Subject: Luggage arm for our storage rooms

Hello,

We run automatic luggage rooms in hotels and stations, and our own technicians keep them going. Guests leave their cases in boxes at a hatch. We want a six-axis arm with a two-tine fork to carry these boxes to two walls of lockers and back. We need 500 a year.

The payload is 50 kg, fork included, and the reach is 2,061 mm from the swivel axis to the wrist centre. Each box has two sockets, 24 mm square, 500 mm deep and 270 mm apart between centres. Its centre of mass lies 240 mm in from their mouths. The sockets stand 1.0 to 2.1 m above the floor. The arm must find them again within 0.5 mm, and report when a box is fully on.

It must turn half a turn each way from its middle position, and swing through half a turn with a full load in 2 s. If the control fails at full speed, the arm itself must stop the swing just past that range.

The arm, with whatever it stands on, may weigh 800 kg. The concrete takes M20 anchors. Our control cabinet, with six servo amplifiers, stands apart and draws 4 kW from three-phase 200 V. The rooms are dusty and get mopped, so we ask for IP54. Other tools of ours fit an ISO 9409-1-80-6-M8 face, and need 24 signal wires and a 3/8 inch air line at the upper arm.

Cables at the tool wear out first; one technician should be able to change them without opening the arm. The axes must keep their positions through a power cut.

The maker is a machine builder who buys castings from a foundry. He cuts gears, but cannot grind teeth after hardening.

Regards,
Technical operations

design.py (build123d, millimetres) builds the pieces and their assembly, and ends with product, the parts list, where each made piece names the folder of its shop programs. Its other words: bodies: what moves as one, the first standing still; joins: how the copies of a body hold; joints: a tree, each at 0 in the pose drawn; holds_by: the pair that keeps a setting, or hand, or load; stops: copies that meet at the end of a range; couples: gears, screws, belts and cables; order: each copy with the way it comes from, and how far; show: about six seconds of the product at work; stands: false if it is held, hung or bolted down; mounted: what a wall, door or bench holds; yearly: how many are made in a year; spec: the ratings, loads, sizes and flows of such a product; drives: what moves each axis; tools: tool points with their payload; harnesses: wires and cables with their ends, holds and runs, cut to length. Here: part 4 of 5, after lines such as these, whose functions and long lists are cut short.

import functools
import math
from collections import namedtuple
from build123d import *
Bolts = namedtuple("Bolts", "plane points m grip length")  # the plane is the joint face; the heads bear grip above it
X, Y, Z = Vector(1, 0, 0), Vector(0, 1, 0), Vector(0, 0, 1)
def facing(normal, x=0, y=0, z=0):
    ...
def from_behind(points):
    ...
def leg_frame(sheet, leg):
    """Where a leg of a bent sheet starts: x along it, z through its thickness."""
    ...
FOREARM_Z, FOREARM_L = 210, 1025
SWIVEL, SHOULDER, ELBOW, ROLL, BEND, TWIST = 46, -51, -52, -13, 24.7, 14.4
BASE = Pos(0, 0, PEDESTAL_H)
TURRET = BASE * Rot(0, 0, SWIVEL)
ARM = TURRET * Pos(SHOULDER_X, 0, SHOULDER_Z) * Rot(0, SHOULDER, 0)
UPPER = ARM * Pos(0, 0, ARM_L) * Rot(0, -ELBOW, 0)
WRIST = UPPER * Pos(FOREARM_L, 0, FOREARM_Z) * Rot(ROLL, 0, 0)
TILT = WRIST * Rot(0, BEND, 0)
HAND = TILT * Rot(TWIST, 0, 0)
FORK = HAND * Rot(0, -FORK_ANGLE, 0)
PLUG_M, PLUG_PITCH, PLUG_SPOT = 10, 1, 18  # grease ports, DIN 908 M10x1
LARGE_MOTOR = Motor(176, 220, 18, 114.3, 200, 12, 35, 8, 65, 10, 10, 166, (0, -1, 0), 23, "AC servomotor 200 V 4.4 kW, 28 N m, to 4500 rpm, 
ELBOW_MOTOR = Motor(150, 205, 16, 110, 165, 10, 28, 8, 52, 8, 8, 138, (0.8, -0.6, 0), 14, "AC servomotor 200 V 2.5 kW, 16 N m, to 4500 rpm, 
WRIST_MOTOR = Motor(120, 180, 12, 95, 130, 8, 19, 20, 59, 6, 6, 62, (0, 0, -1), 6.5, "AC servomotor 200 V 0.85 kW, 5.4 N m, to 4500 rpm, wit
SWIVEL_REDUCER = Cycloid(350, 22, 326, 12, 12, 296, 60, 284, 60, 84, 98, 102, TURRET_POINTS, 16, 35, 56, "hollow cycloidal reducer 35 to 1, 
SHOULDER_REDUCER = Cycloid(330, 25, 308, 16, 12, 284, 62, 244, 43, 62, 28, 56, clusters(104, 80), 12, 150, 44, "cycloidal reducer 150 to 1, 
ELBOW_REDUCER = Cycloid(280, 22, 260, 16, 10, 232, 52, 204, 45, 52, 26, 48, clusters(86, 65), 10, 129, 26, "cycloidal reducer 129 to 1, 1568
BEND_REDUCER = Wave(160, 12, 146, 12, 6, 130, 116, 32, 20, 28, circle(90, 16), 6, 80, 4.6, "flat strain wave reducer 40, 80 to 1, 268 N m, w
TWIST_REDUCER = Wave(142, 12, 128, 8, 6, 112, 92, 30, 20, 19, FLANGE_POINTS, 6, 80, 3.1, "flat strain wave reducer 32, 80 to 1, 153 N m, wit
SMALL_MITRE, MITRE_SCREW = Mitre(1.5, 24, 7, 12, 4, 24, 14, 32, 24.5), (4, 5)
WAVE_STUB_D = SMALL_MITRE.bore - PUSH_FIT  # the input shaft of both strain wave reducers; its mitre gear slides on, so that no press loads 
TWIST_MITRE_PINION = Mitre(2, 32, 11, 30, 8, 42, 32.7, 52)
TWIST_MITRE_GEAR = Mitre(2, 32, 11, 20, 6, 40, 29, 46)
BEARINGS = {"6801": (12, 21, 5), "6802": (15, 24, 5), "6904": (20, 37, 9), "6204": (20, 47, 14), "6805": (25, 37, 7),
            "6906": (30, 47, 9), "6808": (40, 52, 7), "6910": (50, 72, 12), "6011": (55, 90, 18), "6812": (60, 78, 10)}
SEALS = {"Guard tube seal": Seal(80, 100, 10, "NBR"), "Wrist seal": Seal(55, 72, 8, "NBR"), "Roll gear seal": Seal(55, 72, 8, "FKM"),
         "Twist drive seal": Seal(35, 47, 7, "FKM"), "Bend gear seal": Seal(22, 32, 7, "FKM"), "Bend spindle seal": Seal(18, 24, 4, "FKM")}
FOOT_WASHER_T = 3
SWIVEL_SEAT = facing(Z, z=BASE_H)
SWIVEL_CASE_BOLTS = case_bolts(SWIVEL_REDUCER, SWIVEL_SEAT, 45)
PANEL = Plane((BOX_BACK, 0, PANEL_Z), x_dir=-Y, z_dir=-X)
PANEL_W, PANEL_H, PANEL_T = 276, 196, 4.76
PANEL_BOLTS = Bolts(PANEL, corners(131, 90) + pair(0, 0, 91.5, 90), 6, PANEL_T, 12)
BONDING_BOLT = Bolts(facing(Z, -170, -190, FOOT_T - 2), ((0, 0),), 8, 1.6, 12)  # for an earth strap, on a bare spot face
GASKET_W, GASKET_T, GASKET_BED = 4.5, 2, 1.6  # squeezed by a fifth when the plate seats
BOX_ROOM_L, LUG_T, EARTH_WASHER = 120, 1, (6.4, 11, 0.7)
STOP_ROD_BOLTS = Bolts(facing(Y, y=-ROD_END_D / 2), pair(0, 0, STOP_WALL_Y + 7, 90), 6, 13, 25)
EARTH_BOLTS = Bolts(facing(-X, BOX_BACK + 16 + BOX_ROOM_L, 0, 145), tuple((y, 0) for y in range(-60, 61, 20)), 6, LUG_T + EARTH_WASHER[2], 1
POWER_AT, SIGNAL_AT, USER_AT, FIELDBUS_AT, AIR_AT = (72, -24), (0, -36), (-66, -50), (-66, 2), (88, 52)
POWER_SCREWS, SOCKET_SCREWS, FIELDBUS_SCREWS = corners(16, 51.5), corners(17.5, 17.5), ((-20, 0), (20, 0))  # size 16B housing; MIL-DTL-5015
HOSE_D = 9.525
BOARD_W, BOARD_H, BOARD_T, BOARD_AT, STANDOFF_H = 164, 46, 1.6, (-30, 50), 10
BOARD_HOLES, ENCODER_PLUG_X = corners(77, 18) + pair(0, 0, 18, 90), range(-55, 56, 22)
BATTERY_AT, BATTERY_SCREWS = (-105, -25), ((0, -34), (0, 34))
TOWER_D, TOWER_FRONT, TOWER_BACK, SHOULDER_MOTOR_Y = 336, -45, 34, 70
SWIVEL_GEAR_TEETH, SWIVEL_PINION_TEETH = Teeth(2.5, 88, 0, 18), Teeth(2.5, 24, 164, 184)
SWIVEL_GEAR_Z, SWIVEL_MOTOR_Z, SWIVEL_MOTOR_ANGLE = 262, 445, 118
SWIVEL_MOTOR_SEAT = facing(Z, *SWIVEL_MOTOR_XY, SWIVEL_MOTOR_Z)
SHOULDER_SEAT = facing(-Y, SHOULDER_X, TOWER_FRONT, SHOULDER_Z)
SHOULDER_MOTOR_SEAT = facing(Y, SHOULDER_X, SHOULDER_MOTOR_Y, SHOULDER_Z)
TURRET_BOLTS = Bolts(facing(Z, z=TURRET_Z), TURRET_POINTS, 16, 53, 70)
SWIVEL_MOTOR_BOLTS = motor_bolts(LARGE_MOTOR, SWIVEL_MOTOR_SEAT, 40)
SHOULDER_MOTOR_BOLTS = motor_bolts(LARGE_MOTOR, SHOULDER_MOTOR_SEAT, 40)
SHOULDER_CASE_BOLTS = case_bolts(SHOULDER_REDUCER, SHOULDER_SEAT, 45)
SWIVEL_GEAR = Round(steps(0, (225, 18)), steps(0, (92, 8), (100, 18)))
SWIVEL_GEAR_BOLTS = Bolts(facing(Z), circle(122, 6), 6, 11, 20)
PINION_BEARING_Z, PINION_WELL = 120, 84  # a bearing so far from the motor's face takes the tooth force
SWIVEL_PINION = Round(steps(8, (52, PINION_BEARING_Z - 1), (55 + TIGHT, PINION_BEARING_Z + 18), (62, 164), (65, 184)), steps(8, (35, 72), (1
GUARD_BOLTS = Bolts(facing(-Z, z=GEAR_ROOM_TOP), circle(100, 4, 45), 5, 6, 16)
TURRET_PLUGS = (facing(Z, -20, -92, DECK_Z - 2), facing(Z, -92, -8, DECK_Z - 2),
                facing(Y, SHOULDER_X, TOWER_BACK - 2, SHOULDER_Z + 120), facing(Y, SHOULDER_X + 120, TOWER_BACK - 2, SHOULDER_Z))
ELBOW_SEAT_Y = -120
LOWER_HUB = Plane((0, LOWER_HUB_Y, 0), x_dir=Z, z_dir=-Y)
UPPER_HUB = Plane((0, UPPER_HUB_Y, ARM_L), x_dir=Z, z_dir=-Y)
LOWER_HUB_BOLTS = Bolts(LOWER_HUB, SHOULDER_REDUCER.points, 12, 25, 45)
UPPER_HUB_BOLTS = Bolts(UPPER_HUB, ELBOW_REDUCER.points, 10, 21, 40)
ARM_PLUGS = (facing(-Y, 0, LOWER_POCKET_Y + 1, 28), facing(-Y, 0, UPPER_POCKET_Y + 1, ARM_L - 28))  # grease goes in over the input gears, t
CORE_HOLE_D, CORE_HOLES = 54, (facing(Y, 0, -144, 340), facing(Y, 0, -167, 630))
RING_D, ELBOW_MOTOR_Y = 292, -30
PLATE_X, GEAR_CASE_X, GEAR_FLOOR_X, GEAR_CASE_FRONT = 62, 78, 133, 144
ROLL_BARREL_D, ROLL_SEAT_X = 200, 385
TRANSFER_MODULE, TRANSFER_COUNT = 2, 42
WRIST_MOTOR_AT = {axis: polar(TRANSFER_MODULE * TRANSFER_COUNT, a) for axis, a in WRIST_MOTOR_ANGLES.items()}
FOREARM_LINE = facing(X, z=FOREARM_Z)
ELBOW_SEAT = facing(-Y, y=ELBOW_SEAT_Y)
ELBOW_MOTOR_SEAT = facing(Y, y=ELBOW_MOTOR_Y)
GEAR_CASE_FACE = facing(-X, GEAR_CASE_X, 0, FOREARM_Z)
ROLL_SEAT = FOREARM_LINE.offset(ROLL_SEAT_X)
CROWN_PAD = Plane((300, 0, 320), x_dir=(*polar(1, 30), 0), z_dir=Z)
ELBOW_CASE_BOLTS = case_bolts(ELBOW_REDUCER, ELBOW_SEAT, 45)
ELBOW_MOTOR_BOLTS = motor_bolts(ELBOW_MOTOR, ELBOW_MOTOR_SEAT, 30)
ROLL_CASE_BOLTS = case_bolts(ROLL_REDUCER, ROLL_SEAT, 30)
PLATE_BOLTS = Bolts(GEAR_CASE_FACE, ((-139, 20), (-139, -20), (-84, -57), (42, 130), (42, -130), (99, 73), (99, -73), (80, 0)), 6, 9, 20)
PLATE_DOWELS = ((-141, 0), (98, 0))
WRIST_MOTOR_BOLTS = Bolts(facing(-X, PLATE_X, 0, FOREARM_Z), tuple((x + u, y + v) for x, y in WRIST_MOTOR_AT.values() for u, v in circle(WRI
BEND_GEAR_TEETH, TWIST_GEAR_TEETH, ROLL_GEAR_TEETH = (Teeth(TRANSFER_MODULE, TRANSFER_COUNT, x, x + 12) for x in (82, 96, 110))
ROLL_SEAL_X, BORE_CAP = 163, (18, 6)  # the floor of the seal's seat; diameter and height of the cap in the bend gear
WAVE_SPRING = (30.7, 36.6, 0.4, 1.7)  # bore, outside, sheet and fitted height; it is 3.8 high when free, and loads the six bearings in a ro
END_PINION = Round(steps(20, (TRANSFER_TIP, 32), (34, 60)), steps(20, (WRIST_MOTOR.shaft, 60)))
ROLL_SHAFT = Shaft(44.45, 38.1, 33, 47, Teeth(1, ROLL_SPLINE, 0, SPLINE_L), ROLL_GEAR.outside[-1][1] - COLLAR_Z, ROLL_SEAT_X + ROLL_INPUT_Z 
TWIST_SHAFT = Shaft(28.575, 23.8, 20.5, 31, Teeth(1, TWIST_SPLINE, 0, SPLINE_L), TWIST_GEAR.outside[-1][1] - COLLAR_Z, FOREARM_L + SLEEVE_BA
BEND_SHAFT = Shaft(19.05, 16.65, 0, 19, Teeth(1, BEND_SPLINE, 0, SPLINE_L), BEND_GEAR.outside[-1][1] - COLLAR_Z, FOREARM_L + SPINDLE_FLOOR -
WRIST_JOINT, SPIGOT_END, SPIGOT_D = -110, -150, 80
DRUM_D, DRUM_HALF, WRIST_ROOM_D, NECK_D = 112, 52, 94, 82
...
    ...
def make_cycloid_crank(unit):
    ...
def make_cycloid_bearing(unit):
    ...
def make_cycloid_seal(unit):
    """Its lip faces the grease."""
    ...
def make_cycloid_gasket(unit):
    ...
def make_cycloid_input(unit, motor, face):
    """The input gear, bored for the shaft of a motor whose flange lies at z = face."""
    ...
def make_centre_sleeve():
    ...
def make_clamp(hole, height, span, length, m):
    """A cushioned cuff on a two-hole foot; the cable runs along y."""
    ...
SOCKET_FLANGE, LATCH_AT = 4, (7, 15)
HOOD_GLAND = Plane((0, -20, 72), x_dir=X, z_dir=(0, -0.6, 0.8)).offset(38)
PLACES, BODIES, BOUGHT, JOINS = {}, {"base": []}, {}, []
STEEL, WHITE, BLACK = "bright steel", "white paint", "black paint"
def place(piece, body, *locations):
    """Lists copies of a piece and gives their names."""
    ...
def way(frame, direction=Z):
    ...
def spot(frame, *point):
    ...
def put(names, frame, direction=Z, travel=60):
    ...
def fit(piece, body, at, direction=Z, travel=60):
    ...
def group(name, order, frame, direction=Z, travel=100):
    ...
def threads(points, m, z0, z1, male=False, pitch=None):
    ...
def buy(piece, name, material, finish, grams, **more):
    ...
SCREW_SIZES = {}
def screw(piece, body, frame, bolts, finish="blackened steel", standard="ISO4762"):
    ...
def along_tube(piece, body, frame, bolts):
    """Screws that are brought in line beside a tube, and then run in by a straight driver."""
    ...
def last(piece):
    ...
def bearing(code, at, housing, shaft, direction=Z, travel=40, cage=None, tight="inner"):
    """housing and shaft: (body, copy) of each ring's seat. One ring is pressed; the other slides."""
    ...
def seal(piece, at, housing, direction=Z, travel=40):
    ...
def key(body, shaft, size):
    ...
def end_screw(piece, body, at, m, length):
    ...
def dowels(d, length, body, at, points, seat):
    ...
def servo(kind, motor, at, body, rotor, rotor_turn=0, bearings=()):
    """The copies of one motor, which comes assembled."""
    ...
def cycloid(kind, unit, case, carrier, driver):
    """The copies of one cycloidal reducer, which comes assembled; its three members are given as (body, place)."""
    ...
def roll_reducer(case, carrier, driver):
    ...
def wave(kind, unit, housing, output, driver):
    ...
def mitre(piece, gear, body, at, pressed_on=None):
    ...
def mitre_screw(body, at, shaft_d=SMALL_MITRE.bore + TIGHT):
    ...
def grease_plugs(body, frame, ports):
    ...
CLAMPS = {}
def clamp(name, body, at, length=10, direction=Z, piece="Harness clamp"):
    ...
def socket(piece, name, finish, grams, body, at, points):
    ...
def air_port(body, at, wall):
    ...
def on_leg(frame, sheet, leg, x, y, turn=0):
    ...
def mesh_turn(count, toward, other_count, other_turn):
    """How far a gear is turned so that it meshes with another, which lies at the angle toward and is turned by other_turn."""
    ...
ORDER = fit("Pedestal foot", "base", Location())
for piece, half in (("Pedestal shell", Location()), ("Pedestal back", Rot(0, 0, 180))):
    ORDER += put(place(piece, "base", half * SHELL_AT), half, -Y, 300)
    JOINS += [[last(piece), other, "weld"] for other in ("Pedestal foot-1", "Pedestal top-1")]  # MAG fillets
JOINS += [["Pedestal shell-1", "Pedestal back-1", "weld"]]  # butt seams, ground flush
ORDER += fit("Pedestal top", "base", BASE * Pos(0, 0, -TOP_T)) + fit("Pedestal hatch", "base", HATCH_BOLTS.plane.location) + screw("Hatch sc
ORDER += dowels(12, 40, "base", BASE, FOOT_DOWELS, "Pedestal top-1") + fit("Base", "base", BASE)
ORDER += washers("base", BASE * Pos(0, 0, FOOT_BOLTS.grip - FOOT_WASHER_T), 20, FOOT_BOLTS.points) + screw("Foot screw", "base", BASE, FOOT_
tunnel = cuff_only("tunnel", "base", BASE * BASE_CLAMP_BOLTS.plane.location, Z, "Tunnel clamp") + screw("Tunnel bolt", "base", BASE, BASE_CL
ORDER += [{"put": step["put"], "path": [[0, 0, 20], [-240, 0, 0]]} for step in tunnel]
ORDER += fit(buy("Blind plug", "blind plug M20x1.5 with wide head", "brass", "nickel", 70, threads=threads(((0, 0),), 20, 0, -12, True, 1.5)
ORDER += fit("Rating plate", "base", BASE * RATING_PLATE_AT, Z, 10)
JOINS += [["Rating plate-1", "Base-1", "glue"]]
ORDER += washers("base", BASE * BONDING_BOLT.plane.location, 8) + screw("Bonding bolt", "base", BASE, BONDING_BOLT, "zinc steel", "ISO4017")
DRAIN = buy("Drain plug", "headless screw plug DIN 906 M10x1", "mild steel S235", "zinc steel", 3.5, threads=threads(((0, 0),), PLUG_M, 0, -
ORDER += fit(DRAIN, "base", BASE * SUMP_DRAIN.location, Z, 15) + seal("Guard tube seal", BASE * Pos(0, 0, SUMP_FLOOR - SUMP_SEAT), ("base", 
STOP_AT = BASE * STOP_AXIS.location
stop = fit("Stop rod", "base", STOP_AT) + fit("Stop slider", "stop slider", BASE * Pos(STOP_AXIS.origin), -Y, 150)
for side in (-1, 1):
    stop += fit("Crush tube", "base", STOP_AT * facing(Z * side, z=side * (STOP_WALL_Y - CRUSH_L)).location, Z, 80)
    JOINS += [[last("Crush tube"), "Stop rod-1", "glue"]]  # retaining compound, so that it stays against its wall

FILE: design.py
ORDER += group("stop", stop, BASE) + screw("Stop rod screw", "base", STOP_AT, STOP_ROD_BOLTS, "zinc steel")

# ---------------------------------------------------------------- swivel
SWIVEL_AT, SWIVEL_MOTOR_AT = BASE * SWIVEL_SEAT.location, TURRET * Plane(SWIVEL_MOTOR_SEAT.origin, x_dir=Y, z_dir=-Z).location
CENTRE = TURRET * Rot(0, 0, mesh_turn(SWIVEL_GEAR_TEETH.count, SWIVEL_MOTOR_ANGLE, SWIVEL_PINION_TEETH.count, 90))
ORDER += put(cycloid("Swivel", SWIVEL_REDUCER, ("base", SWIVEL_AT), ("turret", TURRET * SWIVEL_SEAT.location), ("centre gear", CENTRE * SWIVEL_SEAT.location)), BASE, Z, 120)
ORDER += screw("Swivel case screw", "base", BASE, SWIVEL_CASE_BOLTS, WHITE)
GEAR_AT = CENTRE * Pos(0, 0, SWIVEL_GEAR_Z)
ORDER += fit("Swivel gear", "centre gear", GEAR_AT) + screw("Swivel gear screw", "centre gear", GEAR_AT, SWIVEL_GEAR_BOLTS)
ORDER += seal("Guard tube seal", GEAR_AT * Pos(0, 0, SWIVEL_GEAR.inside[1][1]), ("centre gear", "Swivel gear-1"))
turret = fit("Turret", "turret", TURRET) + fit("Cable liner", "turret", TURRET, -Z, 130) + fit("Guard tube", "turret", TURRET * GUARD_BOLTS.plane.location, Z, 200)
ORDER += group("turret", turret + screw("Guard tube screw", "turret", TURRET, GUARD_BOLTS), TURRET, Z, 200)
ORDER += screw("Turret screw", "turret", TURRET, TURRET_BOLTS, WHITE) + grease_plugs("turret", TURRET, TURRET_PLUGS)
pinion = fit("Swivel pinion", "swivel rotor", SWIVEL_MOTOR_AT) + bearing("6011", SWIVEL_MOTOR_AT * Pos(0, 0, PINION_BEARING_Z), ("turret", "Turret-1"), ("swivel rotor", "Swivel pinion-1"), -Z, 140)
ORDER += group("swivel motor", put(servo("Large", LARGE_MOTOR, SWIVEL_MOTOR_AT, "turret", "swivel rotor"), TURRET) + group("swivel pinion", pinion, SWIVEL_MOTOR_AT)
               + screw("Swivel pinion screw", "swivel rotor", SWIVEL_MOTOR_AT, Bolts(Plane.XY, ((0, 0),), 10, SWIVEL_PINION.inside[-2][1], 130)), TURRET, Z, 200)
ORDER += screw("Large motor screw", "turret", TURRET, SWIVEL_MOTOR_BOLTS)

# ---------------------------------------------------------------- shoulder and lower arm
SHOULDER_MOTOR_AT = TURRET * Plane(SHOULDER_MOTOR_SEAT.origin, x_dir=-Z, z_dir=-Y).location
SHOULDER_INPUT = SHOULDER_MOTOR_AT * Pos(0, 0, SHOULDER_MOTOR_Y - TOWER_FRONT)
*reducer, input_gear = cycloid("Shoulder", SHOULDER_REDUCER, ("turret", TURRET * SHOULDER_SEAT.location),
                               ("lower arm", ARM * LOWER_HUB.offset(-SHOULDER_REDUCER.out_z).location), ("shoulder rotor", SHOULDER_INPUT))
ORDER += put(reducer, TURRET, -Y, 100) + screw("Shoulder case screw", "turret", TURRET, SHOULDER_CASE_BOLTS, WHITE)
# The input gear comes loose with the reducer, and goes in and out with the motor.
geared = put(servo("Large", LARGE_MOTOR, SHOULDER_MOTOR_AT, "turret", "shoulder rotor"), TURRET, Y) + put([input_gear], SHOULDER_INPUT, Z, 70)
geared += screw("Shoulder input screw", "shoulder rotor", SHOULDER_INPUT, Bolts(Plane.XY, ((0, 0),), 10, SHOULDER_REDUCER.out_z - 3, 110))
ORDER += group("shoulder motor", geared, TURRET, Y, 180) + screw("Large motor screw", "turret", TURRET, SHOULDER_MOTOR_BOLTS)
ORDER += fit("Lower arm", "lower arm", ARM, -Y) + screw("Lower hub screw", "lower arm", ARM, LOWER_HUB_BOLTS, WHITE) + grease_plugs("lower arm", ARM, ARM_PLUGS)
for hole in CORE_HOLES:
    ORDER += fit(buy("Core cap", f"barbed hole plug {CORE_HOLE_D} mm", "rubber NBR", "black rubber", 15), "lower arm", ARM * hole.location, Z, 15)
    JOINS += [[last("Core cap"), "Lower arm-1", "press"]]

# ---------------------------------------------------------------- elbow, with the gears of the three wrist motors
ELBOW_MOTOR_AT = UPPER * Plane(ELBOW_MOTOR_SEAT.origin, x_dir=-X, z_dir=-Y).location
ELBOW_INPUT = ELBOW_MOTOR_AT * Pos(0, 0, ELBOW_MOTOR_Y - ELBOW_SEAT_Y)
LINE = UPPER * FOREARM_LINE.location
MOTOR_TURN = {"roll": 90, "bend": 0, "twist": 0}  # the side on which the sockets lie
SHAFTS = LINE * Rot(0, 0, 180 / TRANSFER_COUNT)  # a tooth gap toward each pinion
elbow = fit("Elbow housing", "elbow", UPPER)
*reducer, input_gear = cycloid("Elbow", ELBOW_REDUCER, ("elbow", UPPER * ELBOW_SEAT.location),
                               ("lower arm", ARM * UPPER_HUB.offset(-ELBOW_REDUCER.out_z).location), ("elbow rotor", ELBOW_INPUT))
elbow += put(reducer, UPPER, -Y, 100)
elbow += screw("Elbow case screw", "elbow", UPPER, ELBOW_CASE_BOLTS, WHITE) + grease_plugs("elbow", UPPER, ELBOW_PLUGS)
CASE, ROLL_HUB, TWIST_HUB, BEND_HUB = ("elbow", "Elbow housing-1"), ("roll shaft", "Roll gear-1"), ("twist shaft", "Twist gear-1"), ("bend shaft", "Bend gear-1")
elbow += seal("Roll gear seal", LINE * facing(-Z, z=ROLL_SEAL_X).location, CASE, Z, 100)
geared = fit("Roll gear", "roll shaft", SHAFTS) + seal("Twist drive seal", LINE * facing(-Z, z=ROLL_GEAR_SOCKET.z0).location, ROLL_HUB)
for x in (GEAR_FLOOR_X, GEAR_FLOOR_X + 10):
    geared += bearing("6812", LINE * Pos(0, 0, x), CASE, ROLL_HUB, Z, 50)
elbow += group("roll gear", geared, LINE, -Z, 110)
geared = fit("Twist gear", "twist shaft", SHAFTS) + seal("Bend gear seal", LINE * facing(-Z, z=TWIST_GEAR_SOCKET.z0).location, TWIST_HUB)
for x in (ROLL_GEAR_TEETH.z0, ROLL_GEAR_TEETH.z0 + 7):
    geared += bearing("6808", LINE * Pos(0, 0, x), ROLL_HUB, TWIST_HUB)
elbow += group("twist gear", geared, LINE, -Z)
geared = fit("Bend gear", "bend shaft", SHAFTS) + fit(buy("Bore cap", "sealing cap %s x %s, NBR" % BORE_CAP, "rubber NBR", "black rubber", 2), "bend shaft", LINE * Pos(0, 0, GEAR_CASE_X - 7), -Z, 10)
JOINS += [["Bore cap-1", "Bend gear-1", "press"]]
geared += bearing("6805", LINE * Pos(0, 0, TWIST_GEAR_TEETH.z0), TWIST_HUB, BEND_HUB) + bearing("6805", LINE * Pos(0, 0, GEAR_CASE_X - 7), ("elbow", "Motor plate-1"), BEND_HUB, -Z)
wave_spring = buy("Wave spring", "wave spring washer for bearing 6805, 36.6 x 30.7 x 0.4, 60 N", "spring steel", STEEL, 1, flexible=True)
elbow += group("bend gear", geared, LINE, -Z) + fit(wave_spring, "elbow", LINE * Pos(0, 0, GEAR_CASE_X - 7 - WAVE_SPRING[3]), -Z, 10)
elbow += dowels(6, 20, "elbow", UPPER * GEAR_CASE_FACE.location, PLATE_DOWELS, "Elbow housing-1")
elbow += fit("Motor plate", "elbow", LINE * Pos(0, 0, PLATE_X), -Z, 30) + screw("Motor plate screw", "elbow", UPPER, PLATE_BOLTS)
geared = put(servo("Elbow", ELBOW_MOTOR, ELBOW_MOTOR_AT, "elbow", "elbow rotor"), UPPER, Y) + put([input_gear], ELBOW_INPUT)
geared += screw("Elbow input screw", "elbow rotor", ELBOW_INPUT, Bolts(Plane.XY, ((0, 0),), 8, ELBOW_REDUCER.out_z - 3, 100))
elbow += group("elbow motor", geared, UPPER, Y, 290) + screw("Elbow motor screw", "elbow", UPPER, ELBOW_MOTOR_BOLTS)
# The wrist is a differential: rolling it also turns the bend and twist rotors, and bending it the twist shaft and rotor.
SHARES = {"roll": (), "bend": ("bend rotor by roll",), "twist": ("twist rotor by roll", "twist rotor by bend")}

WRIST_MOTORS = {axis: LINE * Pos(*at, PLATE_X) * Rot(0, 0, MOTOR_TURN[axis]) for axis, at in WRIST_MOTOR_AT.items()}
TURNED_ROUND = Pos(0, 0, END_PINION.outside[0][1] + END_PINION.outside[-1][1]) * Rot(180, 0, 0)
for axis, piece, turn in (("roll", "End pinion", TURNED_ROUND), ("bend", "End pinion", Location()), ("twist", "Middle pinion", Location())):
    at, rotor = WRIST_MOTORS[axis], f"{axis} rotor"
    elbow += group(f"{axis} motor", put(servo("Wrist", WRIST_MOTOR, at, "elbow", rotor, -MOTOR_TURN[axis], SHARES[axis]), at) + put(place(piece, rotor, at * Rot(0, 0, -MOTOR_TURN[axis]) * turn), at)
                   + end_screw("Pinion screw", rotor, at * Pos(0, 0, WRIST_MOTOR.reach + 1), 6, 20), at, -Z, 90)
elbow += screw("Wrist motor screw", "elbow", UPPER, WRIST_MOTOR_BOLTS)
ORDER += group("elbow", elbow, UPPER, Y, 60) + screw("Upper hub screw", "lower arm", ARM, UPPER_HUB_BOLTS, WHITE)


# ---------------------------------------------------------------- roll and forearm
def drive_shaft(piece, shaft):
    body = piece.lower()
    order = fit(piece, body, SHAFTS)
    for end in (Pos(0, 0, shaft.z0), Pos(0, 0, shaft.z1) * Rot(180, 0, 0)):
        order += fit(f"{piece} end", body, SHAFTS * end, -Z, 30)
        JOINS.append([last(f"{piece} end"), f"{piece}-1", "weld"])  # TIG, dressed flush; the shaft is then straightened to 0.1
    return group(body, order, SHAFTS, Z, shaft.z1)


ROLL_AT = UPPER * ROLL_SEAT.location
ORDER += drive_shaft("Roll shaft", ROLL_SHAFT)
ORDER += put(roll_reducer(("elbow", ROLL_AT), ("forearm", ROLL_AT * Rot(0, 0, ROLL)), ("roll shaft", SHAFTS * Pos(0, 0, ROLL_SEAT_X))), ROLL_AT)
ORDER += screw("Roll case screw", "elbow", UPPER, ROLL_CASE_BOLTS, WHITE)
ORDER += drive_shaft("Twist shaft", TWIST_SHAFT) + drive_shaft("Bend shaft", BEND_SHAFT)

# ---------------------------------------------------------------- wrist
SLEEVE_AT = SPINDLE_AT = SHAFTS * Pos(0, 0, FOREARM_L)


def mate(pinion, axis, gear):
    """Where the other gear of a mitre pair sits, along axis, with its teeth in the pinion's gaps."""
    own = Plane(pinion)
    turn = math.degrees(math.atan2(axis.cross(own.x_dir).dot(own.z_dir), axis.dot(own.x_dir)))
    return Plane(own.origin, x_dir=own.z_dir, z_dir=axis).location * Rot(0, 0, 180 / gear.count - turn)


LEFT = Plane(WRIST).y_dir
CROSS_AT, BEND_MITRE_AT = mate(SLEEVE_AT * Rot(180, 0, 0), LEFT, TWIST_MITRE_GEAR), mate(SPINDLE_AT * Rot(180, 0, 0), -LEFT, SMALL_MITRE)
SIDE = TILT * facing(Y).location
SIDE_AT = SIDE * Pos(SIDE_SHAFT_X, 0) * Rot(0, 0, mesh_turn(SIDE_PINION_TEETH.count, 180, SIDE_GEAR_TEETH.count, (SIDE.inverse() * CROSS_AT).orientation.Z))
TWIST_MITRE_AT = mate(SIDE_AT, Plane(TILT).x_dir, SMALL_MITRE)
SLEEVE, SPINDLE, HOUSING = ("twist shaft", "Twist sleeve-1"), ("bend shaft", "Bend spindle-1"), ("forearm", "Wrist housing-1")
sleeve = fit("Twist sleeve", "twist shaft", SLEEVE_AT) + bearing("6802", SLEEVE_AT * Pos(0, 0, SPIGOT_END), SLEEVE, SPINDLE, -Z, 80)
sleeve += seal("Bend spindle seal", SLEEVE_AT * Pos(0, 0, SPINDLE_SEAL_X), SLEEVE, -Z, 80)
sleeve += fit("Bend spindle", "bend shaft", SPINDLE_AT, -Z, 220)
for k in range(2):
    sleeve += bearing("6801", SLEEVE_AT * Pos(0, 0, SPINDLE_BEARING_X + k * BEARINGS["6801"][2]), SLEEVE, SPINDLE)
sleeve += key("bend shaft", SPINDLE_AT, SPINDLE_KEY) + bearing("6906", SLEEVE_AT * Pos(0, 0, SLEEVE_BEARING_X), HOUSING, SLEEVE, Z, 150, "twist shaft by bend")
sleeve += fit("Bearing spacer", "forearm", SLEEVE_AT, Z, 150) + bearing("6906", SLEEVE_AT * Pos(0, 0, -TWIST_MITRE_PINION.back - 9), HOUSING, SLEEVE, Z, 60)
sleeve += key("twist shaft", SLEEVE_AT, SLEEVE_KEY)
THROUGH_THE_SIDE = [way(WRIST, X * 30), way(WRIST, -Y * 120)]
wrist = fit("Wrist housing", "forearm", WRIST)
wrist += [{"put": mitre("Twist mitre pinion", TWIST_MITRE_PINION, "twist shaft", SLEEVE_AT * Rot(180, 0, 0), SLEEVE[1]), "path": THROUGH_THE_SIDE}]
wrist += group("sleeve", sleeve, WRIST, -X, 160)
circlip = buy("Circlip", "external circlip DIN 471 30 x 1.5", "spring steel", "blackened steel", 3.3, flexible=True)
wrist += [{"put": place(circlip, "twist shaft", SLEEVE_AT * Pos(0, 0, -TWIST_MITRE_PINION.front)), "path": THROUGH_THE_SIDE}]
RETAINER_AT = WRIST * RETAINER_BOLTS.plane.location
retainer = fit("Bearing retainer", "forearm", RETAINER_AT) + seal("Twist drive seal", RETAINER_AT * facing(-Z, z=RETAINER_T).location, ("forearm", "Bearing retainer-1"), -Z)
wrist += group("retainer", retainer, RETAINER_AT) + screw("Retainer screw", "forearm", WRIST, RETAINER_BOLTS)
wrist += [{"put": mitre("Small mitre gear", SMALL_MITRE, "bend shaft", SPINDLE_AT * Rot(180, 0, 0), SPINDLE[1]), "path": THROUGH_THE_SIDE}]
wrist += mitre_screw("bend shaft", SPINDLE_AT * Rot(180, 0, 0))
TRUNNION_AT, JOURNAL, CROSS = WRIST * facing(Y).location, ("forearm", "Trunnion-1"), ("cross shaft", "Cross shaft-1")
cross = fit("Cross shaft", "cross shaft", CROSS_AT) + key("cross shaft", CROSS_AT, CROSS_KEY) + put(mitre("Twist mitre gear", TWIST_MITRE_GEAR, "cross shaft", CROSS_AT, CROSS[1]), CROSS_AT, Z, 85)
cross += bearing("6904", CROSS_AT * Pos(0, 0, TWIST_MITRE_GEAR.back), JOURNAL, CROSS, Z, 70) + fit("Cross spacer", "cross shaft", CROSS_AT) + fit("Trunnion", "forearm", TRUNNION_AT, Z, 70)
cross += bearing("6904", CROSS_AT * Pos(0, 0, CROSS_SPACER.outside[-1][1]), JOURNAL, CROSS) + key("cross shaft", CROSS_AT, SPUR_KEY)
wrist += group("trunnion", cross, WRIST, Y, 60) + screw("Trunnion screw", "forearm", WRIST, TRUNNION_BOLTS)
BEND_AT = WRIST * BEND_SEAT.location
bend = put(wave("Bend", BEND_REDUCER, ("forearm", BEND_AT), ("tilt", TILT * BEND_SEAT.location), ("bend input", BEND_MITRE_AT * Pos(0, 0, DRUM_HALF))), BEND_AT)
# On each reducer's input the key drives the mitre gear, the shoulder takes its thrust, and the set screw keeps it there.
bend += put(mitre("Small mitre gear", SMALL_MITRE, "bend input", BEND_MITRE_AT), BEND_AT, -Z, 30) + mitre_screw("bend input", BEND_MITRE_AT, WAVE_STUB_D)
wrist += fit("Tilt body", "tilt", TILT, X, 200) + group("bend reducer", bend, BEND_AT) + screw("Bend case screw", "forearm", WRIST, BEND_CASE_BOLTS)
BARREL, IDLER = ("tilt", "Tilt body-1"), ("side shaft", "Side shaft-1")
side = fit("Side shaft", "side shaft", SIDE_AT) + bearing("6204", SIDE_AT * Pos(0, 0, SIDE_SHAFT.outside[3][1] - 14), BARREL, IDLER, -Z, 50)
side += bearing("6204", SIDE_AT * Pos(0, 0, SIDE_SHAFT.outside[5][1]), BARREL, IDLER, Z, 50) + key("side shaft", SIDE_AT, SPUR_KEY)
side += key("side shaft", SIDE_AT, SIDE_MITRE_KEY) + put(mitre("Small mitre gear", SMALL_MITRE, "side shaft", SIDE_AT, IDLER[1]), SIDE_AT, -Z, 30) + mitre_screw("side shaft", SIDE_AT)
wrist += fit("Bend cap", "tilt", TILT * facing(-Y).location)
wrist += screw("Cap hub screw", "tilt", TILT, CAP_HUB_BOLTS, WHITE) + screw("Cap rim screw", "tilt", TILT, CAP_RIM_BOLTS, WHITE) + group("side shaft", side, SIDE)
case = fit("Side case", "tilt", SIDE) + bearing("6910", TRUNNION_AT * Pos(0, 0, SIDE_CASE_Y), ("tilt", "Side case-1"), JOURNAL, -Z, tight="outer")
case += seal("Wrist seal", SIDE * Pos(0, 0, SEAL_BOSS_Y), ("tilt", "Side case-1"), -Z)
wrist += group("side case", case, SIDE) + screw("Side case screw", "tilt", TILT, SIDE_CASE_BOLTS)
for piece, body, at in (("Side gear", "cross shaft", CROSS_AT), ("Side pinion", "side shaft", SIDE_AT)):
    wrist += fit(piece, body, at) + end_screw("Side gear screw", body, at * Pos(0, 0, SIDE_GEAR_TEETH.z1), 5, 12)
COVER_AT = SIDE * Pos(0, 0, SIDE_COVER_Y)
wrist += fit("Side cover", "tilt", COVER_AT) + screw("Side cover screw", "tilt", TILT, SIDE_COVER_BOLTS, WHITE)
wrist += grease_plugs("tilt", COVER_AT, [facing(Z, *SIDE_COVER_PORT[0].points[0], SIDE_COVER_T)])
for body, frame, port in (("forearm", WRIST, WRIST_DRAIN), *[("tilt", TILT, port) for port in TILT_PORTS]):
    wrist += fit(DRAIN, body, frame * port.offset(-0.5).location, Z, 12)
TWIST_AT, TOOL = TILT * TWIST_SEAT.location, HAND * Plane.YZ.location
twist = put(wave("Twist", TWIST_REDUCER, ("tilt", TWIST_AT), ("hand", HAND * TWIST_SEAT.location), ("twist input", TWIST_MITRE_AT * Pos(0, 0, TWIST_SEAT_X - SIDE_SHAFT_X))), TWIST_AT)
twist += put(mitre("Small mitre gear", SMALL_MITRE, "twist input", TWIST_MITRE_AT), TWIST_AT, -Z, 30) + mitre_screw("twist input", TWIST_MITRE_AT, WAVE_STUB_D)
wrist += group("twist reducer", twist, TWIST_AT) + screw("Twist case screw", "tilt", TILT, TWIST_CASE_BOLTS)
wrist += dowels(8, 20, "forearm", WRIST * WRIST_BOLTS.plane.offset(-2).location, WRIST_DOWELS, "Wrist housing-1")
# The tool's dowel is pressed in while the flange lies on the anvil, before it goes onto the reducer.
flange = fit("Tool flange", "hand", TOOL) + dowels(8, 20, "hand", TOOL * TOOL_FACE.location, TOOL_DOWEL, "Tool flange-1")
wrist += group("tool flange", flange, TOOL) + screw("Flange screw", "hand", TOOL, FLANGE_BOLTS)
# The wrist is screwed to the forearm on the bench, where the driver passes through the root flange; the two then go over the shafts as one.
forearm = fit("Forearm", "forearm", WRIST, X) + group("wrist", wrist, WRIST, X, 120)
forearm += along_tube("Wrist screw", "forearm", WRIST, WRIST_BOLTS)
ORDER += group("forearm", forearm, WRIST, X, 480) + along_tube("Forearm screw", "forearm", WRIST, FOREARM_BOLTS)

# ---------------------------------------------------------------- fork
ORDER += fit("Fork adapter", "hand", TOOL * TOOL_FACE.location) + screw("Tool screw", "hand", HAND, TOOL_BOLTS)
for s in (1, -1):
    ORDER += put(place("Fork gusset", "hand", FORK * facing(-Y, y=s * GUSSET_Y + FORK_T / 2).location), FORK, Y * s, 30)
ORDER += screw("Gusset screw", "hand", FORK, Bolts(facing(-Y, y=-ADAPTER_W / 2), GUSSET_POINTS, 8, FORK_T, 25))
POST_AT = HAND * facing(-Y, y=ADAPTER_W / 2 + FORK_T + POST_T).location
ORDER += fit("Conduit post", "hand", POST_AT, -Z) + screw("Post screw", "hand", FORK, Bolts(facing(Y, y=ADAPTER_W / 2), from_behind(GUSSET_POINTS), 8, FORK_T + POST_T, 30))
ORDER += clamp("post", "hand", POST_AT * facing(-Z, *POST_CLAMP).location * Rot(0, 0, -POST_LEAN), 8, piece="Conduit clamp")
fork = fit("Fork floor", "hand", FORK * Pos(0, 0, FORK_Z)) + fit("Fork beam", "hand", FORK * Pos(BEAM_X, 0, FORK_DECK + BEAM_H / 2)) + screw("Floor screw", "hand", FORK, BEAM_BOLTS)
for s in (1, -1):
    block = FORK * Pos(BLOCK_X, s * BLOCK_Y, FORK_DECK) * Rot(0, 0, 90 - 90 * s)
    cover = block * Plane((0, BLOCK_W / 2 + COVER_GAP + COVER_T, -FORK_T), x_dir=Z, z_dir=-Y).location
    fork += fit("Tine block", "hand", block) + fit("Tine", "hand", FORK * Pos(0, s * TINE_Y, TINE_Z)) + screw("Tine screw", "hand", block, TINE_BOLTS)
    fork += fit("Fork cover", "hand", cover, X) + screw("Fork cover screw", "hand", block, COVER_BOLTS, "zinc steel")
    fork += fit("Fork end plate", "hand", block * BLOCK_ENDS[-s].location) + screw("Fork cover screw", "hand", block, COVER_BOLTS._replace(plane=BLOCK_ENDS[-s], points=END_SCREWS), "zinc steel")
SENSOR = FORK * Pos(*SENSOR_AT, FORK_DECK)
fork += screw("Floor screw", "hand", FORK, BLOCK_BOLTS) + fit(buy("Box sensor", "photoelectric sensor 24 V PNP, M12 socket", "PBT", "black plastic", 30), "hand", SENSOR)
fork += screw("Sensor screw", "hand", SENSOR, Bolts(Plane.XY, SENSOR_SCREWS, 4, SOCKET_FLANGE, 12))
ORDER += group("fork", fork, FORK, -Z, 100) + screw("Gusset foot screw", "hand", FORK, GUSSET_FOOT_BOLTS)

# ---------------------------------------------------------------- harness brackets and clamps
OUTRIGGER_AT = TURRET * OUTRIGGER_FRAME
ORDER += [{"put": place("Harness boot", "turret", TURRET), "path": [way(TURRET, Z * 16), way(TURRET, Vector(-260, -200, 0))]}]
ORDER += put(place("Outrigger", "turret", OUTRIGGER_AT), TURRET, Z, 30) + screw("Bracket screw", "turret", TURRET, OUTRIGGER_BOLTS, "zinc steel")
ORDER += clamp("deck", "turret", TURRET * DECK_CLAMP, direction=-Y, piece="Trunk clamp") + clamp("outrigger", "turret", on_leg(OUTRIGGER_AT, OUTRIGGER, 2, 43, 0))
# In the deck clamp the cores are bedded in sealant, so that clamp and boot shut the cable hole; the sealant is not drawn
for piece, length, (end, _, land) in zip(("Boot foot tie", "Boot neck tie"), (370, 200), BOOT_ENDS):
    tie = place(buy(piece, f"cable tie {length} x {TIE_W}", "PA6", "white plastic", 0.007 * length, flexible=True), "turret", TURRET * end.offset(land / 2).location)
    ORDER += [{"put": tie, "in_place": "tied"}]
    JOINS += [[tie[0], "Harness boot-1", "clamp"]]
JOINS += [["Harness boot-1", seat, "press"] for seat in ("Turret-1", CLAMPS["deck"]["by"])]  # stretched over each
ORDER += clamp("motors", "turret", TURRET * DECK_CLIP_BOLTS.plane.location, piece="Branch clamp")
for name, bolts in zip(("low", "high"), TROUGH_BOLTS):
    trough = ARM * bolts.plane.location * leg_frame(TROUGH, 1).inverse()
    ORDER += put(place("Harness trough", "lower arm", trough), ARM, -Y) + screw("Trough screw", "lower arm", ARM, bolts) + clamp(name, "lower arm", on_leg(trough, TROUGH, 1, 55, -22))
SIDE_BRACKET_AT, LEFT_BRACKET_AT = UPPER * SIDE_BRACKET_BOLTS.plane.location, UPPER * LEFT_BRACKET_BOLTS.plane.location
SADDLE_FRAME = on_leg(SIDE_BRACKET_AT, SIDE_BRACKET, 2, *SADDLE_AT, SADDLE_TURN) * Pos(-46, 0)
UPPER_SOCKET, UPPER_AIR = (LEFT_BRACKET_AT * leg_frame(LEFT_BRACKET, 1) * facing(-Z, *at).location for at in (UPPER_USER_AT, UPPER_AIR_AT))
ORDER += fit("Side bracket", "elbow", SIDE_BRACKET_AT, Z, 10) + screw("Bracket screw", "elbow", UPPER, SIDE_BRACKET_BOLTS, "zinc steel")
saddle_clamp, saddle_screws = clamp("saddle", "elbow", on_leg(SADDLE_FRAME, SADDLE, 0, 46, 0, CUFF_TURN), 16, -X)
ORDER += fit("Harness saddle", "elbow", SADDLE_FRAME) + [saddle_clamp, {"put": saddle_screws["put"], "path": [way(SADDLE_FRAME, Z * 18), way(SADDLE_FRAME, Y * -80)]}]
ORDER += clamp("conduit", "elbow", UPPER * CONDUIT_CLAMP_BOLTS.plane.location, CONDUIT_CLAMP_BOLTS.length, piece="Conduit clamp")
ORDER += clamp("crown", "elbow", UPPER * CROWN_PAD.location, CROWN_CLAMP_BOLTS.length)
ORDER += put(place("Top guard", "elbow", SIDE_BRACKET_AT * Pos(-GUARD_EAR, 0) * leg_frame(TOP_GUARD, 1).inverse()), SIDE_BRACKET_AT, Z, 30)
ORDER += screw("Bracket screw", "elbow", UPPER, TOP_GUARD_BOLTS, "zinc steel")
ORDER += fit("Left bracket", "elbow", LEFT_BRACKET_AT) + screw("Bracket screw", "elbow", UPPER, LEFT_BRACKET_BOLTS, "zinc steel")
ORDER += clamp("tail", "elbow", on_leg(LEFT_BRACKET_AT, LEFT_BRACKET, 0, 30, -355, 90))
ROUND_SOCKET = ("Round socket", "circular panel socket, shell 24, 28 crimp contacts", "nickel", 60)
ORDER += socket(*ROUND_SOCKET, "elbow", UPPER_SOCKET, SOCKET_SCREWS) + air_port("elbow", UPPER_AIR, BRACKET_T)

# ---------------------------------------------------------------- connector plate
PANEL_AT = BASE * PANEL.location
POWER, SIGNAL, USER, FIELDBUS, AIR = (PANEL_AT * Pos(*at, PANEL_T) for at in (POWER_AT, SIGNAL_AT, USER_AT, FIELDBUS_AT, AIR_AT))
BOARD, BATTERY = (PANEL_AT * facing(-Z, *at).location for at in (BOARD_AT, BATTERY_AT))
STANDOFF = buy("Standoff", "hexagon standoff M3 x 10, male and female", "brass", "nickel", 2, threads=threads(((0, 0),), 3, 0, -4.5, True) + threads(((0, 0),), 3, STANDOFF_H, 3))
panel = fit("Connector plate", "base", PANEL_AT) + socket("Power socket", "modular heavy-duty panel socket 16B, 500 V, four modules with 9 crimp contacts of 40 A and 24 of 10 A, and earth for 10 mm2", "grey paint", 220, "base", POWER, POWER_SCREWS)
panel += socket(*ROUND_SOCKET, "base", SIGNAL, SOCKET_SCREWS) + socket(*ROUND_SOCKET, "base", USER, SOCKET_SCREWS)
panel += socket("Fieldbus cap", "blanking cover for a cable passage", BLACK, 20, "base", FIELDBUS, FIELDBUS_SCREWS) + air_port("base", AIR, PANEL_T)
panel += put(place(STANDOFF, "base", *[BOARD * Pos(x, y) for x, y in BOARD_HOLES]), BOARD, Z, 10) + fit("Encoder board", "base", BOARD * Pos(0, 0, STANDOFF_H))
panel += screw("Board screw", "base", BOARD, Bolts(Plane.XY.offset(STANDOFF_H), BOARD_HOLES, 3, BOARD_T, 6), "zinc steel")
panel += fit(buy("Battery pack", "lithium thionyl chloride battery 3.6 V 2.6 Ah in a holder, with fuse and leads", "ABS", "black plastic", 35), "base", BATTERY)

panel += screw("Board screw", "base", BATTERY, Bolts(Plane.XY, BATTERY_SCREWS, 3, BOARD_T, 6), "zinc steel")
EARTH_AT = BASE * EARTH_BOLTS.plane.location
earth_washer = buy("Earth washer", "serrated lock washer DIN 6798 A 6.4", "spring steel", "zinc steel", 0.4)
ORDER += put(place(earth_washer, "base", *[EARTH_AT * Pos(x, y) for x, y in EARTH_BOLTS.points]), EARTH_AT, Z, 10)
ORDER += screw("Earth screw", "base", BASE, EARTH_BOLTS, "zinc steel") + fit("Plate gasket", "base", PANEL_AT * Pos(0, 0, -GASKET_BED), Z, 10)
JOINS += [["Plate gasket-1", "Base-1", "glue"]]
ORDER += group("panel", panel, PANEL_AT) + screw("Panel screw", "base", BASE, PANEL_BOLTS, "zinc steel")
ORDER += fit(buy("Power hood", BOUGHT["Power socket"]["bought"], "aluminium", "grey paint", 420), "base", POWER)
JOINS += [["Power hood-1", "Power socket-1", "snap"]]  # two levers swing past centre over the socket's pins

# ================================================================ wiring
# The cabinet holds the breaker, the fused supplies, six servo amplifiers, and the two-channel stop circuit that opens their contactors and drops the brakes.
#   200 V three-phase from each amplifier: power cable, power socket, one sleeved lead a motor
#     at rated torque 23 A to swivel, 32 A to shoulder, 18 A to elbow, 6.5 A to each wrist motor; up to 2.5 times that while speeding up, on a ramp that suits load and reach
#   protective earth: the power socket's earth contact, the earth screws in the base, and from there one core to each motor
#   24 V from six brake outputs, 0.8 A each: two more cores of the same leads
#   5 V, 0.72 A, and a data pair for each encoder: signal cable, signal socket, encoder board, four loose cores and one screened pair a motor
#   FG, the screens: through every plug, and to the frame by the board's six brass standoffs
#   3.6 V from the battery pack, through the board's diodes, keeps the encoders' turn counts
#   24 V, 0.1 A, and one input for the box sensor: user cable, the user sockets on base and elbow, tool cable; the other user cores and the air line are spare
AXES = ("swivel", "shoulder", "elbow", "roll", "bend", "twist")
SIGNAL_NETS = ("+5V", "GND", "+5V", "GND", *[f"{axis.upper()}_{line}" for axis in AXES for line in ("P", "N")], "FG")


def encoder_nets(axis):
    return ("+5V", "GND", "VBAT", "GND", f"{axis.upper()}_P", f"{axis.upper()}_N", "FG")


def plug(copy, kind, frame, at, out=Z, **more):
    return {"on": copy, "by": kind, "at": spot(frame, *at), "out": way(frame, out), **more}


def back_of(copy, kind, frame):
    """The crimp contacts of a panel socket."""
    return plug(copy, kind, frame, (0, 0, -14), -Z, drawn=copy, fitted_in_place=True)


def run(start, length, end, frame=None, *points, cover=None):
    via = [start, length, *[spot(frame, *p) for p in points], end]
    return {"via": via, "cover": cover} if cover else via


def cable(kind, d, start, end, cores, first_pin=1):
    """cores: (net, colour, amps) of each, in the order of their pins or by pin."""
    pins = cores.items() if isinstance(cores, dict) else enumerate(cores, first_pin)
    return {"kind": kind, "d": d, "from": start, "to": end, "cores": [[net, str(pin), str(pin), *rest] for pin, (net, *rest) in pins]}


def power_cores(axis, mm2):
    """Net, core and amps by the pin of the power socket: 1 to 9 are its large contacts, 10 to 33 the small ones."""
    k, name = AXES.index(axis), axis.upper()
    phases = {3 * k + pin: (f"{name}_{phase}", f"black {mm2} mm2", MOTORS[axis].amps) for pin, phase in enumerate("UVW", 1)}  # they carry their letters
    return phases | {2 * k + pin: (net, f"{colour} 0.75 mm2", 0.8) for pin, net, colour in ((22, f"{name}_BRAKE", "grey"), (23, "BRAKE_0V", "black"))}


def signal_cores(nets, amps):
    colours = ("red", "black", "orange", "grey", "blue", "white")
    return [(net, "clear" if net == "FG" else colours[k % 6], amps if net in ("+5V", "GND", "+24V", "0V") else 0.01) for k, net in enumerate(nets)]


Wired = namedtuple("Wired", "kind copy motor at amps mm2 supply_mm2 plug")
MOTORS = {"swivel": Wired("Large", 1, LARGE_MOTOR, SWIVEL_MOTOR_AT, 23, 6, 10, "M40 6"), "shoulder": Wired("Large", 2, LARGE_MOTOR, SHOULDER_MOTOR_AT, 32, 10, 10, "M40 6"),
          "elbow": Wired("Elbow", 1, ELBOW_MOTOR, ELBOW_MOTOR_AT, 18, 4, 6, "M23 6"),
          **{axis: Wired("Wrist", k, WRIST_MOTOR, at, 6.5, 2.5, 2.5, "M17 6") for k, (axis, at) in enumerate(WRIST_MOTORS.items(), 1)}}
USER_NETS, SENSOR_NETS = [f"USER{k + 1}" for k in range(24)], ["+24V", "SPARE", "0V", "BOX"]
SLEEVING = "grey sleeve"

# The round connectors are shell size 24, and the power socket's amps are those of its large contacts
EARTH_PIN, SENSOR_PIN = 34, len(USER_NETS) + 1
ARM_ENDS = {"power": back_of("Power socket-1", "heavy-duty 34", POWER) | {"amps": 40}, "user": back_of("Round socket-3", "M23 28", USER),
            "upper user": back_of("Round socket-1", "M23 28", UPPER_SOCKET),
            "air": plug("Air port-2", "fitting", AIR, (0, 0, -18), -Z), "upper air": plug("Air port-1", "fitting", UPPER_AIR, (0, 0, -18), -Z)}
for k, (name, point) in enumerate(zip(("frame", *AXES), EARTH_BOLTS.points), 1):
    ARM_ENDS[f"{name} earth"] = plug(f"Earth screw-{k}", "ring M6", EARTH_AT, (*point, EARTH_WASHER[2]), Y, row=way(BASE, -X))
ARM_CABLES = [{"kind": "black PU hose", "d": HOSE_D, "from": "air", "to": "upper air"}]
# The swivel twists the 0.4 m that rise along its axis by 450 degrees a metre each way, which no thick jacketed cable bears. So all leads are loose
# fine-stranded cores, but for one thin screened pair an encoder. They are greased, and clamped untwisted with the swivel at its zero.
ARM_WIRES = [["PE", f"power.{EARTH_PIN}", "frame earth.1", "10 mm2 green-yellow flex"]]
ARM_WIRES += [[net, f"user.{pin}", f"upper user.{pin}", f"{colour} 0.75 mm2 silicone", amps] for pin, (net, colour, amps) in enumerate(signal_cores(USER_NETS + SENSOR_NETS, 0.1), 1)]
for k, (axis, m) in enumerate(MOTORS.items()):
    (power, encoder), lead = motor_sockets(m.motor), Vector(m.motor.lead)
    angled_power = {"exit": [0, 0, -1]} if axis == "swivel" else {}
    angled = {"exit": way(UPPER, -Z)} if m.motor is WRIST_MOTOR else {}
    ARM_ENDS |= {f"{axis} board": {"board": "Encoder board-1", "ref": f"J{k + 1}", "keyed": "numbered sleeve"},
                 f"{axis} motor": plug(f"{m.kind} motor case-{m.copy}", m.plug, m.at, power, lead, keyed="turned insert", **angled_power),
                 f"{axis} encoder": plug(f"{m.kind} motor encoder-{m.copy}", "M12 8", m.at, encoder, lead, keyed="numbered sleeve", **angled)}
    ARM_WIRES += [[net, f"power.{pin}", f"{axis} motor.{own}", f"{core} silicone", amps] for own, (pin, (net, core, amps)) in zip((1, 2, 3, 5, 6), power_cores(axis, m.mm2).items())]
    ARM_WIRES += [["PE", f"{axis} earth.1", f"{axis} motor.4", f"green-yellow {m.mm2} mm2 silicone"]]
    cores = signal_cores(encoder_nets(axis), 0.12)
    ARM_WIRES += [[net, f"{axis} board.{pin}", f"{axis} encoder.{pin}", f"{colour} 0.25 mm2 silicone", amps] for pin, (net, colour, amps) in enumerate(cores[:4], 1)]
    ARM_CABLES += [cable("2x0.14 screened twisted-pair robot cable", 4, f"{axis} board", f"{axis} encoder", cores[4:], 5)]

BOOT_MIDDLE = spot(Rot(0, 0, SWIVEL), -50, -20, 410)
SWIVEL_RISE = ((-95, 0, 42), (-25, 0, 65), (0, 0, 130), (0, 0, 340), BOOT_MIDDLE)  # it hangs clear of the pedestal
HOSE_RISE = ((-300, -85, 140), (-255, -65, 78), (-195, -50, 60), (-50, -30, 45), (5, -20, 130), (5, -20, 340), BOOT_MIDDLE)  # free from its port on, for a longer length to twist in
ARM_RUNS = [
    run("power", 185, "frame earth", BASE, (-275, -66, 78)), run("power", 225, "tunnel", cover="ties"), run("user", 220, "tunnel", cover="ties"),
    *[run(f"{axis} board", 245, "tunnel", BASE, (-305, 30 - x, 145), (-272, 15 - x / 2, 80), cover="sleeve") for axis, x in zip(AXES, ENCODER_PLUG_X)],
    *[run("tunnel", 130, f"{axis} earth") for axis in AXES],
    run("tunnel", 635, "deck", BASE, *SWIVEL_RISE),
    run("air", 890, "deck", BASE, *HOSE_RISE),
    run("deck", 290, "motors", TURRET, (-240, 15, 425), (-195, 90, 380), cover="sleeve"),
    run("motors", 260, "swivel motor", TURRET, (-165, 228, 440), cover="sleeve"),
    run("motors", 350, "swivel encoder", TURRET, (-190, 205, 430), (-175, 195, 560), cover="sleeve"),
    run("motors", 305, "shoulder motor", TURRET, (-150, 240, 385), (-50, 244, 428), cover="sleeve"),
    run("motors", 390, "shoulder encoder", TURRET, (-150, 255, 380), (0, 280, 455), cover="sleeve"),
    run("deck", 495, "outrigger", TURRET, (-235, -52, 432), (-296, -130, 405), (-300, -220, 380), (-245, -292, 378), cover=SLEEVING),
    run("outrigger", 665, "low", TURRET, (-40, -312, 398), (45, -316, 432), (100, -318, 500), (92, -316, 580), cover=SLEEVING),
    run("low", 261, "high", cover=SLEEVING),
    run("high", 735, "saddle", ARM, (-5, -320, 590), (-25, -370, 750), (-10, -425, 845), (60, -425, 855), (165, -350, 785), cover=SLEEVING),  # the clamps are 703 apart at most
    run("saddle", 440, "crown", UPPER, (300, -268, 215), (335, -180, 262), (345, -95, 335), cover=SLEEVING),
    run("crown", 325, "tail", UPPER, (245, 88, 356), (165, 140, 357), cover=SLEEVING),
    run("tail", 370, "upper user", UPPER, (-25, 165, 315), (40, 168, 268), cover="sleeve"),
    run("tail", 440, "upper air", UPPER, (-45, 175, 285), (40, 172, 208)),
    run("tail", 295, "rear", UPPER, (-110, 149, 350), cover="sleeve"),
    run("rear", 435, "roll motor", UPPER, (-240, 105, 205), (-235, 10, 215), (-180, -68, 280), cover="sleeve"),
    run("rear", 405, "roll encoder", UPPER, (-235, 110, 195), (-210, 10, 160), (-160, -70, 180), cover="sleeve"),
    run("rear", 320, "bend motor", UPPER, (-232, 140, 215), (-190, 128, 180), (-145, 120, 235), cover="sleeve"),
    run("rear", 295, "bend encoder", UPPER, (-232, 130, 210), (-195, 105, 172), (-155, 90, 205), cover="sleeve"),
    run("rear", 270, "twist motor", UPPER, (-226, 145, 210), (-185, 125, 150), cover="sleeve"),
    run("rear", 375, "twist encoder", UPPER, (-230, 149, 165), (-210, 120, 70), (-168, 95, 60), cover="sleeve"),
    run("rear", 270, "elbow motor", UPPER, (-230, 158, 185), (-208, 125, 105), cover="sleeve"),
    run("rear", 310, "elbow encoder", UPPER, (-228, 168, 185), (-185, 160, 100), cover="sleeve"),
]
TOOL_HOLDS = {name: CLAMPS.pop(name) for name in ("conduit", "post")}
TOOL_RUNS = [run("elbow", 185, "conduit"),
             run("conduit", 2050, "post", UPPER, (445, -25, 310), (470, -200, 220), (555, -285, 170), (705, -310, 180), (1040, -200, 275), (1365, -20, 420), (1455, 120, 480), (1340, 120, 410), cover="conduit 17"),
             run("post", 52, "sensor")]
OTHER_HOLDS = {"rear": {"at": spot(UPPER, -205, 149, 280), "along": way(UPPER, Vector(-0.6, 0, -0.8))}}


def supply(name, head, kind, d, nets, length, y, *points):
    """A cable from the connector plate, down beside the pedestal and away over the floor to the cabinet."""
    floor = {"by": "open", "at": [-350, y, d / 2 + 3], "out": [0.6, 0, 0.8]}
    return {"name": name, "ends": {"plug": head, "cabinet": floor}, "runs": [run("plug", length, "cabinet", BASE, *points, (-285, y, -365), (-278, y, -560))], "cables": [cable(kind, d, "plug", "cabinet", nets)]}


HARNESSES = [
    {"name": "Arm", "after": "Air port-1", "ends": ARM_ENDS, "holds": CLAMPS | OTHER_HOLDS, "runs": ARM_RUNS, "cables": ARM_CABLES, "wires": ARM_WIRES},
    # The tool cable wears first, and has a plug at each end.
    {"name": "Tool cable", "ends": {"elbow": plug("Round socket-1", "M23 28", UPPER_SOCKET, (0, 0, 18), exit=way(UPPER, Z)), "sensor": plug("Box sensor-1", "M12 4", SENSOR, (0, 0, 44))},
     "holds": TOOL_HOLDS, "runs": TOOL_RUNS,
     "cables": [{"kind": "4x0.34 robot cable", "d": 5.2, "from": "elbow", "to": "sensor",
                 "cores": [[net, str(SENSOR_PIN + k), str(k + 1), *rest] for k, (net, *rest) in enumerate(signal_cores(SENSOR_NETS, 0.1))]}]},
    {"name": "Signal link", "after": "Battery pack-1", "ends": {"socket": back_of("Round socket-2", "M23 28", SIGNAL), "board": {"board": "Encoder board-1", "ref": "J7"}},
     "runs": [run("socket", 125, "board", cover="twisted")],
     "wires": [[net, f"socket.{k}", f"board.{k}", f"AWG26 {colour}", amps] for k, (net, colour, amps) in enumerate(signal_cores(SIGNAL_NETS, 0.36), 1)]},
    {"name": "Battery lead", "after": "Battery pack-1",
     "ends": {"pack": plug("Battery pack-1", "lead", BATTERY, (0, -16, 21), row=way(BATTERY, X), pitch=3), "board": {"board": "Encoder board-1", "ref": "J8"}},
     "runs": [run("pack", 90, "board", cover="twisted")], "wires": [["CELL1", "pack.1", "board.1", "AWG24 red", 0.001], ["GND", "pack.2", "board.2", "AWG24 black", 0.001]]},
    supply("Power cable", plug("Power socket-1", "heavy-duty 34", POWER * HOOD_GLAND.location, (0, 0, 0), drawn="Power hood-1", amps=40), "31-core hybrid cable", 31,
           {pin: core for axis, m in MOTORS.items() for pin, core in power_cores(axis, m.supply_mm2).items()} | {EARTH_PIN: ("PE", "green-yellow 10 mm2", 0)},
           1045, -62, (-530, -72, -45), (-462, -70, -140), (-355, -66, -238)),
    supply("Signal cable", plug("Round socket-2", "M23 28", SIGNAL, (0, 0, 18), exit=[0, 0, -1], keyed="turned insert"), "16x0.5 screened twisted-pair cable", 16,
           signal_cores(SIGNAL_NETS, 0.36), 960, -30, (-462, -5, -70), (-360, -20, -225)),
    supply("User cable", plug("Round socket-3", "M23 28", USER, (0, 0, 18), exit=[0, 0, -1], keyed="turned insert"), "28x0.25 cable", 11,
           signal_cores(USER_NETS + SENSOR_NETS, 0.1), 950, -8, (-450, 55, -80), (-355, 15, -225)),
]


def copies(piece, shape):
    return [at * shape for at in PLACES[piece]]


def screws(piece):
    return copies(piece, make_cap_screw(*SCREW_SIZES[piece]))


if __name__ == "__main__":
    assembly = Compound(children=[
        PLACES["Pedestal foot"][0] * make_pedestal_foot(),  # Pedestal foot-1
        PLACES["Pedestal shell"][0] * make_pedestal_shell(),  # Pedestal shell-1
        PLACES["Pedestal back"][0] * make_pedestal_back(),  # Pedestal back-1
        PLACES["Pedestal hatch"][0] * make_pedestal_hatch(),  # Pedestal hatch-1
        *screws("Hatch screw"),  # Hatch screw
        PLACES["Pedestal top"][0] * make_pedestal_top(),  # Pedestal top-1
        *copies("Dowel 12 mm", make_ring(0, 12, 40)),  # Dowel 12 mm
        PLACES["Base"][0] * make_base(),  # Base-1
        *copies("Washer M20", make_ring(21, 37, FOOT_WASHER_T)),  # Washer M20
        *screws("Foot screw"),  # Foot screw
        PLACES["Tunnel clamp"][0] * make_clamp(*CUFFS["Tunnel clamp"]),  # Tunnel clamp-1
        PLACES["Trunk clamp"][0] * make_clamp(*CUFFS["Trunk clamp"]),  # Trunk clamp-1
        *copies("Tunnel bolt", make_hexagon_bolt(*SCREW_SIZES["Tunnel bolt"])),  # Tunnel bolt
        PLACES["Blind plug"][0] * make_plug(20, 12, 36, 20),  # Blind plug-1
        PLACES["Rating plate"][0] * make_rating_plate(),  # Rating plate-1
        *copies("Washer M8", make_ring(8.4, 16, BONDING_BOLT.grip)),  # Washer M8
        *copies("Bonding bolt", make_hexagon_bolt(*SCREW_SIZES["Bonding bolt"])),  # Bonding bolt
        PLACES["Stop rod"][0] * make_stop_rod(),  # Stop rod-1
        PLACES["Stop slider"][0] * make_stop_slider(),  # Stop slider-1
        *copies("Crush tube", make_crush_tube()),  # Crush tube
        *screws("Stop rod screw"),  # Stop rod screw
        PLACES["Swivel reducer case"][0] * make_cycloid_case(SWIVEL_REDUCER),  # Swivel reducer case-1
        PLACES["Swivel reducer carrier"][0] * make_cycloid_carrier(SWIVEL_REDUCER),  # Swivel reducer carrier-1
        *copies("Swivel reducer disc", make_cycloid_disc(SWIVEL_REDUCER)),  # Swivel reducer disc
        *copies("Swivel reducer crank", make_cycloid_crank(SWIVEL_REDUCER)),  # Swivel reducer crank
        *copies("Swivel reducer bearing", make_cycloid_bearing(SWIVEL_REDUCER)),  # Swivel reducer bearing

        PLACES["Swivel reducer seal"][0] * make_cycloid_seal(SWIVEL_REDUCER),  # Swivel reducer seal-1
        PLACES["Swivel reducer gasket"][0] * make_cycloid_gasket(SWIVEL_REDUCER),  # Swivel reducer gasket-1
        PLACES["Swivel reducer input"][0] * make_centre_sleeve(),  # Swivel reducer input-1
        *screws("Swivel case screw"),  # Swivel case screw
        PLACES["Swivel gear"][0] * make_swivel_gear(),  # Swivel gear-1
        *screws("Swivel gear screw"),  # Swivel gear screw
        *copies("Guard tube seal", make_shaft_seal(SEALS["Guard tube seal"])),  # Guard tube seal
        PLACES["Turret"][0] * make_turret(),  # Turret-1
        PLACES["Cable liner"][0] * make_cable_liner(),  # Cable liner-1
        PLACES["Guard tube"][0] * make_guard_tube(),  # Guard tube-1
        *screws("Guard tube screw"),  # Guard tube screw
        *screws("Turret screw"),  # Turret screw
        *copies("Grease plug", make_plug(PLUG_M, 8, 14, 3)),  # Grease plug
        *copies("Large motor case", make_motor_case(LARGE_MOTOR)),  # Large motor case
        *copies("Large motor stator", make_motor_stator(LARGE_MOTOR)),  # Large motor stator
        *copies("Large motor rotor", make_motor_rotor(LARGE_MOTOR)),  # Large motor rotor
        *copies("Large motor bearing", make_motor_bearing(LARGE_MOTOR)),  # Large motor bearing
        *copies("Large motor brake", make_motor_brake(LARGE_MOTOR)),  # Large motor brake
        *copies("Large motor encoder", make_motor_encoder(LARGE_MOTOR)),  # Large motor encoder
        PLACES["Swivel pinion"][0] * make_swivel_pinion(),  # Swivel pinion-1
        PLACES["Bearing 6011 outer ring"][0] * make_bearing_ring(*BEARINGS["6011"], outer=True),  # Bearing 6011 outer ring-1
        PLACES["Bearing 6011 inner ring"][0] * make_bearing_ring(*BEARINGS["6011"], outer=False),  # Bearing 6011 inner ring-1
        PLACES["Bearing 6011 cage"][0] * make_bearing_cage(*BEARINGS["6011"]),  # Bearing 6011 cage-1
        *screws("Swivel pinion screw"),  # Swivel pinion screw
        *screws("Large motor screw"),  # Large motor screw
        PLACES["Shoulder reducer case"][0] * make_cycloid_case(SHOULDER_REDUCER),  # Shoulder reducer case-1
        PLACES["Shoulder reducer carrier"][0] * make_cycloid_carrier(SHOULDER_REDUCER),  # Shoulder reducer carrier-1
        *copies("Shoulder reducer disc", make_cycloid_disc(SHOULDER_REDUCER)),  # Shoulder reducer disc
        *copies("Shoulder reducer crank", make_cycloid_crank(SHOULDER_REDUCER)),  # Shoulder reducer crank
        *copies("Shoulder reducer bearing", make_cycloid_bearing(SHOULDER_REDUCER)),  # Shoulder reducer bearing
        PLACES["Shoulder reducer seal"][0] * make_cycloid_seal(SHOULDER_REDUCER),  # Shoulder reducer seal-1
        PLACES["Shoulder reducer gasket"][0] * make_cycloid_gasket(SHOULDER_REDUCER),  # Shoulder reducer gasket-1
        PLACES["Shoulder reducer input"][0] * make_cycloid_input(SHOULDER_REDUCER, LARGE_MOTOR, TOWER_FRONT - SHOULDER_MOTOR_Y),  # Shoulder reducer input-1
        *screws("Shoulder case screw"),  # Shoulder case screw
        *screws("Shoulder input screw"),  # Shoulder input screw
        PLACES["Lower arm"][0] * make_lower_arm(),  # Lower arm-1
        *screws("Lower hub screw"),  # Lower hub screw
        *copies("Core cap", make_core_cap()),  # Core cap
        PLACES["Elbow housing"][0] * make_elbow_housing(),  # Elbow housing-1
        PLACES["Elbow reducer case"][0] * make_cycloid_case(ELBOW_REDUCER),  # Elbow reducer case-1
        PLACES["Elbow reducer carrier"][0] * make_cycloid_carrier(ELBOW_REDUCER),  # Elbow reducer carrier-1
        *copies("Elbow reducer disc", make_cycloid_disc(ELBOW_REDUCER)),  # Elbow reducer disc
        *copies("Elbow reducer crank", make_cycloid_crank(ELBOW_REDUCER)),  # Elbow reducer crank
        *copies("Elbow reducer bearing", make_cycloid_bearing(ELBOW_REDUCER)),  # Elbow reducer bearing
        PLACES["Elbow reducer seal"][0] * make_cycloid_seal(ELBOW_REDUCER),  # Elbow reducer seal-1
        PLACES["Elbow reducer gasket"][0] * make_cycloid_gasket(ELBOW_REDUCER),  # Elbow reducer gasket-1
        PLACES["Elbow reducer input"][0] * make_cycloid_input(ELBOW_REDUCER, ELBOW_MOTOR, ELBOW_SEAT_Y - ELBOW_MOTOR_Y),  # Elbow reducer input-1
